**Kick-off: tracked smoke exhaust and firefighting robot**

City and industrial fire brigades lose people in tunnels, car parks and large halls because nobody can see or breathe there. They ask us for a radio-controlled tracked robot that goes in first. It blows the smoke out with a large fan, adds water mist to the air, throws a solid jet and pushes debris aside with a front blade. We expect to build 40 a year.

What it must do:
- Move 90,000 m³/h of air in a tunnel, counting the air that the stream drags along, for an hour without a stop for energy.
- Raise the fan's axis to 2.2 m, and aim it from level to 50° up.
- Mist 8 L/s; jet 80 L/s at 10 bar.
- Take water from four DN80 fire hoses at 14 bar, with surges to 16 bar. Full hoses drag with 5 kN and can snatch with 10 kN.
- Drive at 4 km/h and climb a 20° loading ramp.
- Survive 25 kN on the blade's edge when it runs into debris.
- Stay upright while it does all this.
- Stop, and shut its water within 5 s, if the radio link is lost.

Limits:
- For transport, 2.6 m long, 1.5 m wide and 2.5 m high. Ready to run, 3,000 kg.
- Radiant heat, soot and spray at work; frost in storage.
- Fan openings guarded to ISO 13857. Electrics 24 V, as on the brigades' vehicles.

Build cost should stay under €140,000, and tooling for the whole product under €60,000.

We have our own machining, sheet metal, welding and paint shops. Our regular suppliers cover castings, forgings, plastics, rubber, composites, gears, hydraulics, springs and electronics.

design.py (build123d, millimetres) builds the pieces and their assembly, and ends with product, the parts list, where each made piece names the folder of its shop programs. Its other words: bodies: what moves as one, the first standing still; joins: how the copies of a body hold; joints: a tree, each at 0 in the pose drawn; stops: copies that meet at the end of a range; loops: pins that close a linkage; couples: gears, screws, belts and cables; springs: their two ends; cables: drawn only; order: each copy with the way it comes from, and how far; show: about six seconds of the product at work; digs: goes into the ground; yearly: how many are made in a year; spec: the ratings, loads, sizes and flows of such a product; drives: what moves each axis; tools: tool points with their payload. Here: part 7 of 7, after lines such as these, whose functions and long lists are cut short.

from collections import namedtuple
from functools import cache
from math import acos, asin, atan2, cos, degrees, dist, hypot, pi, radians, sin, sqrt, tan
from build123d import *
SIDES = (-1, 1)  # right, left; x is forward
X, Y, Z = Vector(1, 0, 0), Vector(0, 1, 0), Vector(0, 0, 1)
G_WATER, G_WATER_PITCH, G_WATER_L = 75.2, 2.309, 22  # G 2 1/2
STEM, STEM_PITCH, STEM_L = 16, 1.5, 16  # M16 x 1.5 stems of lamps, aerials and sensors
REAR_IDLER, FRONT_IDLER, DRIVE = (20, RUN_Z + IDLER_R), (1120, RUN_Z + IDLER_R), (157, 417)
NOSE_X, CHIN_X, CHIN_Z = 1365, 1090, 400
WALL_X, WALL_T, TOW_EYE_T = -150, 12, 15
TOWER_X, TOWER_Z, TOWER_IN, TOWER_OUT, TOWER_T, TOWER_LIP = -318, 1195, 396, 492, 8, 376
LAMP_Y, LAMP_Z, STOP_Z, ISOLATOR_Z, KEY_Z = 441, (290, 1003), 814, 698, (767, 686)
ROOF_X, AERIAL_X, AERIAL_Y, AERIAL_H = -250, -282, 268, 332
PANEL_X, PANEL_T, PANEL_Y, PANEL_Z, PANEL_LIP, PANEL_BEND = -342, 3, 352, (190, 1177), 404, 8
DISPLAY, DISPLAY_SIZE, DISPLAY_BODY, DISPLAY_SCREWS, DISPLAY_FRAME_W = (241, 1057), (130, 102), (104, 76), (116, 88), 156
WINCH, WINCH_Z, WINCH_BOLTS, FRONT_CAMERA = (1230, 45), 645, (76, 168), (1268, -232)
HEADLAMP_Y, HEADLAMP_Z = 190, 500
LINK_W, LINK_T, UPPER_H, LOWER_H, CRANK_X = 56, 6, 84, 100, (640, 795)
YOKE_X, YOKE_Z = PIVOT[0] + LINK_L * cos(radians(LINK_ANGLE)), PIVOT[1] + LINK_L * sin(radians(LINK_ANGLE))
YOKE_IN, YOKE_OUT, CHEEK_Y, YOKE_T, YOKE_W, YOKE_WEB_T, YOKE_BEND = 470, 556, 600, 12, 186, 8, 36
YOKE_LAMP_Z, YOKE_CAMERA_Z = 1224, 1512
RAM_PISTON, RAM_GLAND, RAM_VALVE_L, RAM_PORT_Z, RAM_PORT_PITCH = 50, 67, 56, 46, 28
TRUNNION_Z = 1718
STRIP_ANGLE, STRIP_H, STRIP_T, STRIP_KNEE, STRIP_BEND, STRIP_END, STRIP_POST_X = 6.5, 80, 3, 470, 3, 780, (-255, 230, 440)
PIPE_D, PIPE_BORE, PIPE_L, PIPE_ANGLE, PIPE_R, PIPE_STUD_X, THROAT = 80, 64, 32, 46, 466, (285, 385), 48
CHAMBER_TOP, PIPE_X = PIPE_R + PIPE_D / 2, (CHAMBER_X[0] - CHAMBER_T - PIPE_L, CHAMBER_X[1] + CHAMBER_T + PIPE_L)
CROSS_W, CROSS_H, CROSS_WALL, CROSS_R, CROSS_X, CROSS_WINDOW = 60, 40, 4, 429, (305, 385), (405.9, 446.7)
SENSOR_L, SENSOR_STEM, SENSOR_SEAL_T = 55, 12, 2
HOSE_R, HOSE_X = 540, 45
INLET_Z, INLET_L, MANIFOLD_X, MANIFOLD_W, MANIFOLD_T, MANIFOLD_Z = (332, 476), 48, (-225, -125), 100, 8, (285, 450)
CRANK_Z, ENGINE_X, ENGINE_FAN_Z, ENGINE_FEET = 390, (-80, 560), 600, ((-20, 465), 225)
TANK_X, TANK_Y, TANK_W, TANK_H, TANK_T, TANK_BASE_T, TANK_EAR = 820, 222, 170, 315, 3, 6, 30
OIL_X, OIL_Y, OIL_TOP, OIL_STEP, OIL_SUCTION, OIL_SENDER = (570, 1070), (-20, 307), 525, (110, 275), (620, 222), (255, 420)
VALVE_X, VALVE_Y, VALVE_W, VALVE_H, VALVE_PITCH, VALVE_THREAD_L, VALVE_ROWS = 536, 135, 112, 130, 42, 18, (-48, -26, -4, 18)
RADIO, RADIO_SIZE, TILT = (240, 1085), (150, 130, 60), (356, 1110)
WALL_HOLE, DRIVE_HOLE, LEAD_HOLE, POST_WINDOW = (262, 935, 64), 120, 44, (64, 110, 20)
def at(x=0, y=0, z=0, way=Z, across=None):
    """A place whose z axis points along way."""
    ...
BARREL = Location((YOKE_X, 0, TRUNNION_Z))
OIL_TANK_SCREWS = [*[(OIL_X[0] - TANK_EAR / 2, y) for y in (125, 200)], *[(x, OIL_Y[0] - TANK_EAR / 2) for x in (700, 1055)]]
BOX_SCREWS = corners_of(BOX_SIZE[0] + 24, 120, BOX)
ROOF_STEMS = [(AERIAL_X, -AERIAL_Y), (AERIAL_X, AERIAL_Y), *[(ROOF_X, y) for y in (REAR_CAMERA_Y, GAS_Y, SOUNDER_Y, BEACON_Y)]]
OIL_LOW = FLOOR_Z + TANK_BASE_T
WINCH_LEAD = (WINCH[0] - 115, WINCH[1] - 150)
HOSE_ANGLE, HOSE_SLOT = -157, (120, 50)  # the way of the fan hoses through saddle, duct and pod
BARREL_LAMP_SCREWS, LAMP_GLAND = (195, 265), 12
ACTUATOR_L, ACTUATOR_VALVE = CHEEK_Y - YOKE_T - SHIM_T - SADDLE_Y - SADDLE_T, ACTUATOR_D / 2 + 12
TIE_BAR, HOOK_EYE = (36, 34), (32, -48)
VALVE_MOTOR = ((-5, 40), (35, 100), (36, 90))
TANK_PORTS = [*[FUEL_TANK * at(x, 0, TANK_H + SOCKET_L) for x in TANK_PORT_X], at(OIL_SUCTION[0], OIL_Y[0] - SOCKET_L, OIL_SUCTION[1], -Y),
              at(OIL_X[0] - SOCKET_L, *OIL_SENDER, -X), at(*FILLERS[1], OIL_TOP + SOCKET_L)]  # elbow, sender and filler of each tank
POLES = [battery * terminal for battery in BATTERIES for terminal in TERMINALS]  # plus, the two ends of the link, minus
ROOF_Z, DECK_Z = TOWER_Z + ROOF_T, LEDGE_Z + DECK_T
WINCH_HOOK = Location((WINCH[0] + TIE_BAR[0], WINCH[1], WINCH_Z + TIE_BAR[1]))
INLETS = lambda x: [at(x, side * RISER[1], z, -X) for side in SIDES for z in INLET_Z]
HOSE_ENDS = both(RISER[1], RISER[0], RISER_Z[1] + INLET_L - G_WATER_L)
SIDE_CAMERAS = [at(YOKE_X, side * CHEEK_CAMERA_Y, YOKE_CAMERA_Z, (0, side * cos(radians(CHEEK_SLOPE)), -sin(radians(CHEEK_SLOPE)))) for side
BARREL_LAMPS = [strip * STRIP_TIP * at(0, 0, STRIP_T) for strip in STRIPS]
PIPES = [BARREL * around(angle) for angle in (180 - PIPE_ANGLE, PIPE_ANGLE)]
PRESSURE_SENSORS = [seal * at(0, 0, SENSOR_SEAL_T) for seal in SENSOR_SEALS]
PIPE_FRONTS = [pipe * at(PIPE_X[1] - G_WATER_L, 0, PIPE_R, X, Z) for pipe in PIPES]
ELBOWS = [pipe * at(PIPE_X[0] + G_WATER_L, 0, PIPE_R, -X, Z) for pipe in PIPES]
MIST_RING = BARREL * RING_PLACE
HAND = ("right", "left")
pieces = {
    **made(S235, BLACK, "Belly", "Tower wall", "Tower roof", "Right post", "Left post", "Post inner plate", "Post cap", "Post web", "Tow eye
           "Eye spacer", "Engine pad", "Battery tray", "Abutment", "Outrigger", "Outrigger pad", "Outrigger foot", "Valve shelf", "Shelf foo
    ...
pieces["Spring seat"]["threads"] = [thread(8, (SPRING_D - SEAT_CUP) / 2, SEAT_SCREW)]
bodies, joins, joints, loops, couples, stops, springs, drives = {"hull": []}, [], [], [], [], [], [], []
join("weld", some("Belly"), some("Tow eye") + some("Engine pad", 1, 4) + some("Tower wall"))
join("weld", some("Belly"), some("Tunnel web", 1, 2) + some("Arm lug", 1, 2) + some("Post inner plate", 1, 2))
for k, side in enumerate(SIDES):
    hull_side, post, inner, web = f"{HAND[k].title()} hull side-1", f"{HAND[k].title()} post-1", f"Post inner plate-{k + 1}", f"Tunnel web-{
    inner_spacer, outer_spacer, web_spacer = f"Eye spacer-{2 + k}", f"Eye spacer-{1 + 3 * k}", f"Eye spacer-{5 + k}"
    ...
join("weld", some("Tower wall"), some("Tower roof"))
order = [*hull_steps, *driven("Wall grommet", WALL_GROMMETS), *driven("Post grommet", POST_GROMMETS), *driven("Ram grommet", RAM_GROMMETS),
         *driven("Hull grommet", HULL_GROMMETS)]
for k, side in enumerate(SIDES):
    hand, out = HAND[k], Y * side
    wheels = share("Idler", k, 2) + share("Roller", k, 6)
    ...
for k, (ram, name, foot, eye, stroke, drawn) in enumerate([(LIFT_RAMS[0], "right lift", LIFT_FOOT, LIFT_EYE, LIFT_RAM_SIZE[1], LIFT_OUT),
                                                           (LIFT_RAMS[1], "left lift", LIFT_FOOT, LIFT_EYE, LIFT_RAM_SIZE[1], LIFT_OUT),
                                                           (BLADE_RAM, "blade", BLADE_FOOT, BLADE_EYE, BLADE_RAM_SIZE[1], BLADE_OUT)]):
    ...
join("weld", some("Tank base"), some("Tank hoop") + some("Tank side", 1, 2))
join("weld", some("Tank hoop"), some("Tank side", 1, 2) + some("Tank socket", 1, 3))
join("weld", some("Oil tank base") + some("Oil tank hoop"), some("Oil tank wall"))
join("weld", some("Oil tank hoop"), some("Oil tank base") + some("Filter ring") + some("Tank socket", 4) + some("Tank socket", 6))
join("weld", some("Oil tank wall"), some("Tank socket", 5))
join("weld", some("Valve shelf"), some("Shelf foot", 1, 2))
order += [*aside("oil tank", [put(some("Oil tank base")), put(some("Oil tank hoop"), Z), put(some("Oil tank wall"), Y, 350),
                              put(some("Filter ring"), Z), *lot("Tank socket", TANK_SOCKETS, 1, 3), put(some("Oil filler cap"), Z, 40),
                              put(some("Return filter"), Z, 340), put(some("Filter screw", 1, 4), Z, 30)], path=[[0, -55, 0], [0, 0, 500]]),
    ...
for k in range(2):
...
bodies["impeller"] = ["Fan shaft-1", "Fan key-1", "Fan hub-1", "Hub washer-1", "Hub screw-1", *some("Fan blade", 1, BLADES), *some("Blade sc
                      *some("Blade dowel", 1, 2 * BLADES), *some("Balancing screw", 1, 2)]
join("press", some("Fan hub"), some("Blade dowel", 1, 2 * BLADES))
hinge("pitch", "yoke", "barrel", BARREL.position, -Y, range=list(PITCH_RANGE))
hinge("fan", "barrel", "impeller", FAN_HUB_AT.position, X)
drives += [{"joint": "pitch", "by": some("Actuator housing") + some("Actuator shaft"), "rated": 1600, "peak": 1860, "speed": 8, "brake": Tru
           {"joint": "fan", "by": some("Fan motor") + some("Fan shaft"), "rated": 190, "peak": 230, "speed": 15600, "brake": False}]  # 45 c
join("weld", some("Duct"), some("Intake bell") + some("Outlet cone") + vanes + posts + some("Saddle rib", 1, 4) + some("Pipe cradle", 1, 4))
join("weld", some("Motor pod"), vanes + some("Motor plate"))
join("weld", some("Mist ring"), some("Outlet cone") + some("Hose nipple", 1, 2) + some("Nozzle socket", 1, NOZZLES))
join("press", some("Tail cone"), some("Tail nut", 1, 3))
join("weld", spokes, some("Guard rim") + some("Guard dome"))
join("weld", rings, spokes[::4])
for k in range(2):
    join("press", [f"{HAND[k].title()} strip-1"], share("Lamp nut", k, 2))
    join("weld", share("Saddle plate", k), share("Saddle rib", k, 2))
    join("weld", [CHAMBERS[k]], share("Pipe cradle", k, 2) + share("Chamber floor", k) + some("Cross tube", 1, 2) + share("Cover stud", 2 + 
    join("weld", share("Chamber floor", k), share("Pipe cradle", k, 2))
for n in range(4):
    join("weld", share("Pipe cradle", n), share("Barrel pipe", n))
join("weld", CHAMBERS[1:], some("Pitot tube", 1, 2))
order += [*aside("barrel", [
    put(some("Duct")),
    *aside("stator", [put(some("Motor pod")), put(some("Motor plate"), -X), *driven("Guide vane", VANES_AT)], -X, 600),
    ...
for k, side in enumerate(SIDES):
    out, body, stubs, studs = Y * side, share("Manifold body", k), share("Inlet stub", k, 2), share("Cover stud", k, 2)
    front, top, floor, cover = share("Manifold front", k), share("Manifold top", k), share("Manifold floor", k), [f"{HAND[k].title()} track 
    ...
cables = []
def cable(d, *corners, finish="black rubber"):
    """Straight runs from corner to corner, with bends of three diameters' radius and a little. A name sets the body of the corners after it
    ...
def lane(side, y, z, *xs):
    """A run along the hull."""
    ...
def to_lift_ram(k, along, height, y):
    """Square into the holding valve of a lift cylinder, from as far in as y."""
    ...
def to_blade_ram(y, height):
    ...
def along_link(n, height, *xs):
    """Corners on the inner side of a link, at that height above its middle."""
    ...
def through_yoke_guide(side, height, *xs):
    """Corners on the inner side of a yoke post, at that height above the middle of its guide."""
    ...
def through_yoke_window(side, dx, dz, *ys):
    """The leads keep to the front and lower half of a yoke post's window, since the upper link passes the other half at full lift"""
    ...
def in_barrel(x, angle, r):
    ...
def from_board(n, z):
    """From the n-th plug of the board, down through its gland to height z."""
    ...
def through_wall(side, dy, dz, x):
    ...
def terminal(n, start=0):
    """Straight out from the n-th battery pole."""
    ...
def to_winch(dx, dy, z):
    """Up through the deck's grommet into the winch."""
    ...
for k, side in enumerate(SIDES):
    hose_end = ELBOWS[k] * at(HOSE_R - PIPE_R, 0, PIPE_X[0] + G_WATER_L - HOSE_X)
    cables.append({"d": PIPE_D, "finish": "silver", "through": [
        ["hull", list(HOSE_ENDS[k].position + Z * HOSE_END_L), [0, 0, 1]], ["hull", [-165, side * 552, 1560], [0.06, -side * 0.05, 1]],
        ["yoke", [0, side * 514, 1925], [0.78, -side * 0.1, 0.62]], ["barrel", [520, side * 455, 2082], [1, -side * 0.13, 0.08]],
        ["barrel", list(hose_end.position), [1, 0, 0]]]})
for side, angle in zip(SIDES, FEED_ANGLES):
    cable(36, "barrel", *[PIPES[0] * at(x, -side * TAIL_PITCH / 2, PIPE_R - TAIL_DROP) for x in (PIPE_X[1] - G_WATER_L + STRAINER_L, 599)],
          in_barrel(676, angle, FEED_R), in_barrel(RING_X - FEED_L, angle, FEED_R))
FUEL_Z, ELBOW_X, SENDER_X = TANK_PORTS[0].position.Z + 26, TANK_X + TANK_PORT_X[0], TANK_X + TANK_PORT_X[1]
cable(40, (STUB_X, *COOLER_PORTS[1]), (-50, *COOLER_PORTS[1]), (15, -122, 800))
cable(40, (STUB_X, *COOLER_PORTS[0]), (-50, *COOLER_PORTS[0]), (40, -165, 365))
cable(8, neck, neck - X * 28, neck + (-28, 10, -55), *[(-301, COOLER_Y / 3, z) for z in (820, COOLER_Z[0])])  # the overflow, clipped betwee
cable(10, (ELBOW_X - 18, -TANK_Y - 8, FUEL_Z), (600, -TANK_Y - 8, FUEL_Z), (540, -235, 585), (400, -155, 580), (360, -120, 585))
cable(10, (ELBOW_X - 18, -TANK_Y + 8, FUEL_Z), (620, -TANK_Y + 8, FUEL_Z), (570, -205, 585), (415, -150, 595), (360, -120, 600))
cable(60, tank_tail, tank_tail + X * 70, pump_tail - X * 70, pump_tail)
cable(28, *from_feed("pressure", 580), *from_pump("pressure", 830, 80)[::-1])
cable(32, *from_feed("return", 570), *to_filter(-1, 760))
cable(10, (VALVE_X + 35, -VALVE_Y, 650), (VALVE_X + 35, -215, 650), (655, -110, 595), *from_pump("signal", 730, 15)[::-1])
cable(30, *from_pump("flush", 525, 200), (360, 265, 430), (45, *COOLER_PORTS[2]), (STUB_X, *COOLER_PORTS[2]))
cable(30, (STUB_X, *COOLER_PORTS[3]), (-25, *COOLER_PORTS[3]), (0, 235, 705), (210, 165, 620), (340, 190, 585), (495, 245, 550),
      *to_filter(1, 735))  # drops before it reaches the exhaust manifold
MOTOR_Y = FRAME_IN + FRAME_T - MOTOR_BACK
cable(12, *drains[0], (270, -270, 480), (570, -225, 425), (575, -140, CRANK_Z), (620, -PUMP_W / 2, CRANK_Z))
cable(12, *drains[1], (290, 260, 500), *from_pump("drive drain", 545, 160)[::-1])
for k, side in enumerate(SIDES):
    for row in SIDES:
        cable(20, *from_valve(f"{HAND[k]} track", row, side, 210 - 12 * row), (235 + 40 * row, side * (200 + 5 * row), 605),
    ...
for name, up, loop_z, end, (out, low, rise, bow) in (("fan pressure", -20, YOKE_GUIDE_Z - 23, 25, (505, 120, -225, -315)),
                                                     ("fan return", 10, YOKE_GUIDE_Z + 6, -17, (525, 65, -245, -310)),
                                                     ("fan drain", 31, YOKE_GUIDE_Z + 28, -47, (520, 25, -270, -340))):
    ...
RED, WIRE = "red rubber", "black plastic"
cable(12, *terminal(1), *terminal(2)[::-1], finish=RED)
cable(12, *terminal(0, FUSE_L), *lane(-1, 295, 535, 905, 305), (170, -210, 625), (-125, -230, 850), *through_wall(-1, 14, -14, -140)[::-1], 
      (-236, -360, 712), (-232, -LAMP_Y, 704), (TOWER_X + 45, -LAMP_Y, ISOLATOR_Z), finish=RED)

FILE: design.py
cable(12, (270, -182, 450), (220, -180, 475), (60, -205, 585), *through_wall(-1, 0, -20, -40)[::-1], (-258, -345, 905), (-258, -350, 715),
      (TOWER_X + 43, 9.5 - LAMP_Y, ISOLATOR_Z), finish=RED)
cable(12, *terminal(3), *lane(1, 270, 565, 985, 570), (400, 195, 590), (385, 175, 595), (370, 120, 605))
cable(12, POLES[3], (1085, 200, 500), (1085, 110, 270), (1090, -20, 220), (*OIL_TANK_SCREWS[3], OIL_LOW + 7))
cable(12, POLES[3], (1095, 200, 585), (1090, 0, 530), (1085, WINCH_LEAD[1] + 55, 495), *to_winch(0, 10, WINCH_Z))
cable(12, (445, -205, 475), (500, -210, 485), *lane(-1, 125, 515, 720, 950), (1055, -120, 515), *to_winch(0, -10, WINCH_Z), finish=RED)
cable(6, WINCH_HOOK * at(HOOK_EYE[0] - 12, 0, HOOK_EYE[1] - 4), (WINCH[0] + 13, WINCH[1], WINCH_Z - 29), finish="blackened steel")
cable(6, from_board(0, 955)[1], (WALL_X - 40, BOX_SCREWS[0][0], 960), (WALL_X - 40, *BOX_SCREWS[0]), (WALL_X - WALL_T - 7, *BOX_SCREWS[0]), finish=WIRE)  # the supply's minus core
cable(10, *from_board(0, 918), (-275, -375, 900), (-270, -378, 725), (TOWER_X + 38, 9 - LAMP_Y, ISOLATOR_Z + 3), finish=WIRE)
cable(6, *from_board(1, 912), (-260, -355, 912), (-260, -385, 945), (TOWER_X + 40, -LAMP_Y - 4, 940), (TOWER_X + 40, -LAMP_Y - 4, STOP_Z + 8), finish=WIRE)
cable(6, *[(x, side * y, z) for side in SIDES for x, y, z in ((TOWER_X + 42, LAMP_Y - 9, STOP_Z), (-268, 420, 900), (-268, 415, 925), (-268, 160, 925),
                                                            (-238, 120, 925))[::-side]], finish=WIRE)
cable(10, *from_board(3, 899), *through_wall(-1, -16, -8, -85), (-10, -240, 845), (90, -230, 780), (490, -175, 650), (490, -VALVE_Y, 650), finish=WIRE)
cable(10, *from_board(4, 899), *through_wall(1, -16, -8, -100), (-80, 230, 830), (-65, 210, 640), (160, 145, 625), (210, 120, 650),
      finish=WIRE)  # the engine loom drops behind the exhaust manifold and passes well under it
cable(8, (400, 120, 600), (480, 160, 585), (605, 110, 575), (735, 50, 560), (750, 20, CRANK_Z + 100), finish=WIRE)
cable(4, (400, 165, OIL_SENDER[1]), (400, *OIL_SENDER), TANK_PORTS[4] * at(0, 0, 22), finish=WIRE)
cable(4, (350, -120, 620), (315, -205, 580), (650, -250, 595), (725, -TANK_Y, 565), (SENDER_X, -TANK_Y, 565), TANK_PORTS[1] * at(0, 0, 22), finish=WIRE)
cable(8, *from_board(5, 912), *through_wall(1, 0, -20, -90), (-50, 270, 845), (115, 255, 595), (135, 255, 570), *lane(1, 285, 540, 290, 1100), (1325, 285, 540),
      (1320, HEADLAMP_Y, HEADLAMP_Z), (NOSE_X - 14, HEADLAMP_Y, HEADLAMP_Z), finish=WIRE)
cable(6, *[(x, side * y, z) for side in SIDES for x, y, z in ((NOSE_X - 14, HEADLAMP_Y, HEADLAMP_Z), (1320, HEADLAMP_Y - 10, HEADLAMP_Z + 5), (1325, 90, 577))[::-side]],
      finish=WIRE)
cable(5, (NOSE_X - 14, -HEADLAMP_Y, HEADLAMP_Z), (1325, -HEADLAMP_Y - 10, HEADLAMP_Z + 10), (1325, -200, 582), (1250, -195, 582), (1150, -125, 582),
      (WINCH_LEAD[0] + 12, WINCH_LEAD[1], 570), *to_winch(12, 0, WINCH_Z + 10)[1:], finish=WIRE)
video = lambda n: [(-178, RADIO[0] + 16 * n, z) for z in (RADIO[1] - RADIO_SIZE[1] / 2, 985)]  # down from the n-th port of the radio
cable(6, *video(3), (-215, 290, 975), *through_wall(1, 18, -10, -120), (-85, 292, 900), (50, 270, 700), (170, 245, 545), *lane(1, 280, 560, 330, 1060), (1070, 250, 582),
      (1070, -200, 582), (1180, FRONT_CAMERA[1], 581), (FRONT_CAMERA[0] - STEM / 2, FRONT_CAMERA[1], 581), finish=WIRE)
cable(4, (-175, TILT[0] - 20, TILT[1]), (-175, RADIO[0] + RADIO_SIZE[0] / 2, TILT[1]), finish=WIRE)
cable(5, (VALVE_X + VALVE_W / 2, 0, 625), (600, 0, 625), (690, -9, 540), (1015, 0, 555), *to_blade_ram(0, RAM_PORT_Z - 11), finish=WIRE)
cable(5, "yoke", (YOKE_X + 17, -485, TRUNNION_Z - ACTUATOR_VALVE + 8), (YOKE_X + 60, -485, TRUNNION_Z - 90), "barrel", *[in_barrel(48, HOSE_ANGLE, r) for r in (490, 66)], finish=WIRE)
for k, side in enumerate(SIDES):
    hand, lamp = HAND[k], Vector(TOWER_X + 10, side * LAMP_Y, LAMP_Z[1])
    plug, tilt = Vector(VALVE_X - VALVE_W / 2, side * 120, 625), (180, 0)[k]
    cable(6, plug, plug - X * 28, (400, side * 150, 620), (300, side * 220, 600), (220, side * 225, 465), (DRIVE[0] + 25, side * 300, DRIVE[1] - 25),
          (DRIVE[0] + 25, side * MOTOR_Y, DRIVE[1] - 25), finish=WIRE)
    cable(10, *from_board(2 + 4 * k, 935), *through_wall(side, 12, 10, -110), (-100, side * 280, 850), (-90, side * 350, 850), (-60, side * 375, 1080),
          *along_link(2 + k, 24, 340, CRANK_X[0], CRANK_X[1], 900), "yoke", *through_yoke_guide(side, 14, -130, 135),
          (YOKE_X + 135, side * 445, 1300), *through_yoke_window(side, 10, -4, 428, 505),
          (YOKE_X, side * (YOKE_OUT - 10), YOKE_LAMP_Z), finish=WIRE)
    cable(6, *video(1 + k), *([(-228, 215, 960), (-262, -WALL_HOLE[0] + 10, 960)] if k == 0 else [(-232, WALL_HOLE[0] - 10, 990)]), *through_wall(side, -10, 14, -100),
          (-88, side * 275, 840), (-78, side * 350, 840), (-72, side * 370, 1090), *along_link(2 + k, 34, 340, CRANK_X[0], CRANK_X[1], 900),
          "yoke", *through_yoke_guide(side, 26, -122, 120), (YOKE_X + 120, side * 456, 1285),
          *through_yoke_window(side, 8, 10, 445, 505), (YOKE_X + 68, side * 520, 1290), (YOKE_X + 68, side * 525, 1460),
          SIDE_CAMERAS[k] * at(0, 0, -32), SIDE_CAMERAS[k] * at(0, 0, -10), finish=WIRE)
    cable(5, plug + Z * 10, plug + (-28, 0, 10), *lane(side, 280, 680, 355, 140), *to_lift_ram(k, 0, RAM_PORT_Z - 15, 280), finish=WIRE)
    cable(5, "barrel", *[PIPES[k] * at(x, side * y, PIPE_R + z) for x, y, z in ((PIPE_X[0] - 20, 41, 0), (PIPE_X[0] - 10, 80, 25), (PIPE_X[1] - G_WATER_L + VALVE_MOTOR[2][0], 80, 25))],
          finish=WIRE)
    cable(4, "barrel", *[PRESSURE_SENSORS[k] * at(0, 0, SENSOR_L + out) for out in (0, 15)],
          *[PIPES[1] * at(x, side * y, PIPE_R) for x, y in ((PIPE_X[0], 120), (PIPE_X[0] - 20, 41))], finish=WIRE)
    cable(8, "yoke", (YOKE_X, side * (YOKE_OUT - 10), YOKE_LAMP_Z), *through_yoke_window(side, 0, -11, 505, 440),
          (YOKE_X - 30, side * 462, 1450), (YOKE_X - 50, side * 500, 1560), *[(YOKE_X - x, side * 525, TRUNNION_Z - ACTUATOR_VALVE + 8) for x in (45, 17)], finish=WIRE)
    under_shell = ["yoke", (YOKE_X + 17, side * 495, TRUNNION_Z - ACTUATOR_VALVE + 8), *[(YOKE_X + x, side * 475, TRUNNION_Z - 135) for x in (65, 140)],
                   "barrel", BARREL * at(112, side * 438, -40), BARREL * at(160, side * 436, -25)]
    cable(6, *under_shell, BARREL * at(480, side * 428, -15), in_barrel(660, tilt + side * STRIP_ANGLE, 412),
          *[BARREL_LAMPS[k] * at(sum(BARREL_LAMP_SCREWS) / 2, 0, z) for z in (-28, -8)], finish=WIRE)
    cable(6, *under_shell[:-1], *[in_barrel(x, tilt + side * angle, 428) for x, angle in ((160, -2), (185, 12), (185, 24), (190, 34))],
          in_barrel(205, tilt + side * (PIPE_ANGLE - 4), 440), finish=WIRE)
    cable(5, (-200, RADIO[0] - 30 + 60 * k, RADIO[1] + RADIO_SIZE[1] / 2), (-200, RADIO[0] - 30 + 60 * k, 1178), (AERIAL_X, 215, 1160),
          (AERIAL_X, side * AERIAL_Y, 1160), (AERIAL_X, side * AERIAL_Y, ROOF_Z - STEM_L), finish=WIRE)
    cable(5, (-200, RADIO[0] + side * RADIO_SIZE[0] / 2, 1030), (-200, RADIO[0] + side * 100, 1030), ((-222, -268)[k], side * 100 + RADIO[0] * 0.9, 975), (-268, side * 385, 975),
          (-268, side * LAMP_Y, LAMP_Z[1]), lamp, finish=WIRE)
    cable(5, lamp, lamp + Vector(50, side * 22, -10), (-255, side * (LAMP_Y + 25), LAMP_Z[0] + 10), lamp + Z * (LAMP_Z[0] - LAMP_Z[1]), finish=WIRE)
    cable(5, (-200, RADIO[0] + 20 * side, RADIO[1] - RADIO_SIZE[1] / 2), (-200, RADIO[0] + 20 * side, 985), (-312, 200, 930), (-300, side * 335, 920),
          (-280, side * 370, 775), (-272, side * 415, 765), (-272, side * LAMP_Y, KEY_Z[k]), (TOWER_X + 14, side * LAMP_Y, KEY_Z[k]), finish=WIRE)
cable(8, *from_board(7, 944), (-206, 195, 940), (-206, 195, RADIO[1] - RADIO_SIZE[1] / 2), finish=WIRE)
cable(6, (WALL_X - WALL_T - RADIO_SIZE[2], *DISPLAY), (PANEL_X + 28, *DISPLAY), finish=WIRE)
roof = [Vector(x, y, ROOF_Z - STEM_L) for x, y in ROOF_STEMS[2:]]
cable(4, (-222, roof[0].Y, 1130), (ROOF_X, roof[0].Y, 1130), roof[0], finish=WIRE)
for a, b in zip(roof, roof[1:]):
    cable(4, a, a + (-8, -4, -11), b + (-8, 4, -11), b, finish=WIRE)

product = {
    "name": "Tracked firefighting and smoke exhaust robot", "yearly": 40,
    "pieces": pieces, "bodies": bodies, "joins": joins, "joints": joints, "loops": loops, "couples": couples, "stops": stops, "springs": springs, "drives": drives,
    "cables": cables, "order": order, "digs": ["Wear edge-1", "Blade back-1", "Blade face-1", "Blade sole-1", "Blade end-1", "Blade end-2"],
    "tools": [{"on": "Mist ring-1", "at": list(MIST_RING.position), "payload_kg": 40}],  # the water in the barrel and hoses
    "show": [{"move": {"right track": 360, "left track": 360, "blade": -18}, "seconds": 2},
             {"move": {"lift": 45, "pitch": 30, "fan": 720}, "seconds": 2.5},
             {"move": {"pitch": -8, "fan": 2160}, "seconds": 1.5, "steady": True},
             {"move": {"lift": 0, "pitch": 0, "blade": 0, "fan": 2880, "right track": 0, "left track": 720}, "seconds": 2}],
    "spec": {"grams": 2600000,
             "size": [2260, 1320, 2200], "volts": 24,
             "loads": [{"on": "Wear edge-1", "newtons": 25000, "way": list(-X)}, {"on": "Jet nozzle-1", "newtons": 3600, "way": list(-X)},  # pushing debris; 80 L/s at 10 bar
                       *[{"in": copy, "bar": 16} for copy in ("Manifold body-1", "Jet chamber-1", "Cross tube-1", "Mist ring-1")]],  # the relief valves' setting
             "flows": [{"of": "water", "bar": 16, "in": list(INLETS(MANIFOLD_X[0] - INLET_L)[0].position), "out": list(HOSE_ENDS[0].position + Z * 60), "bore": 50},
                       *[{"of": "water", "bar": 16, "in": list((elbow * at(HOSE_R - PIPE_R, 0, PIPE_X[0] - HOSE_X)).position),
                          "out": list((PIPE_FRONTS[1] * at(0, 0, 180)).position), "bore": bore} for elbow, bore in zip(ELBOWS, (CROSS_H - 2 * CROSS_WALL, THROAT))]]},
}
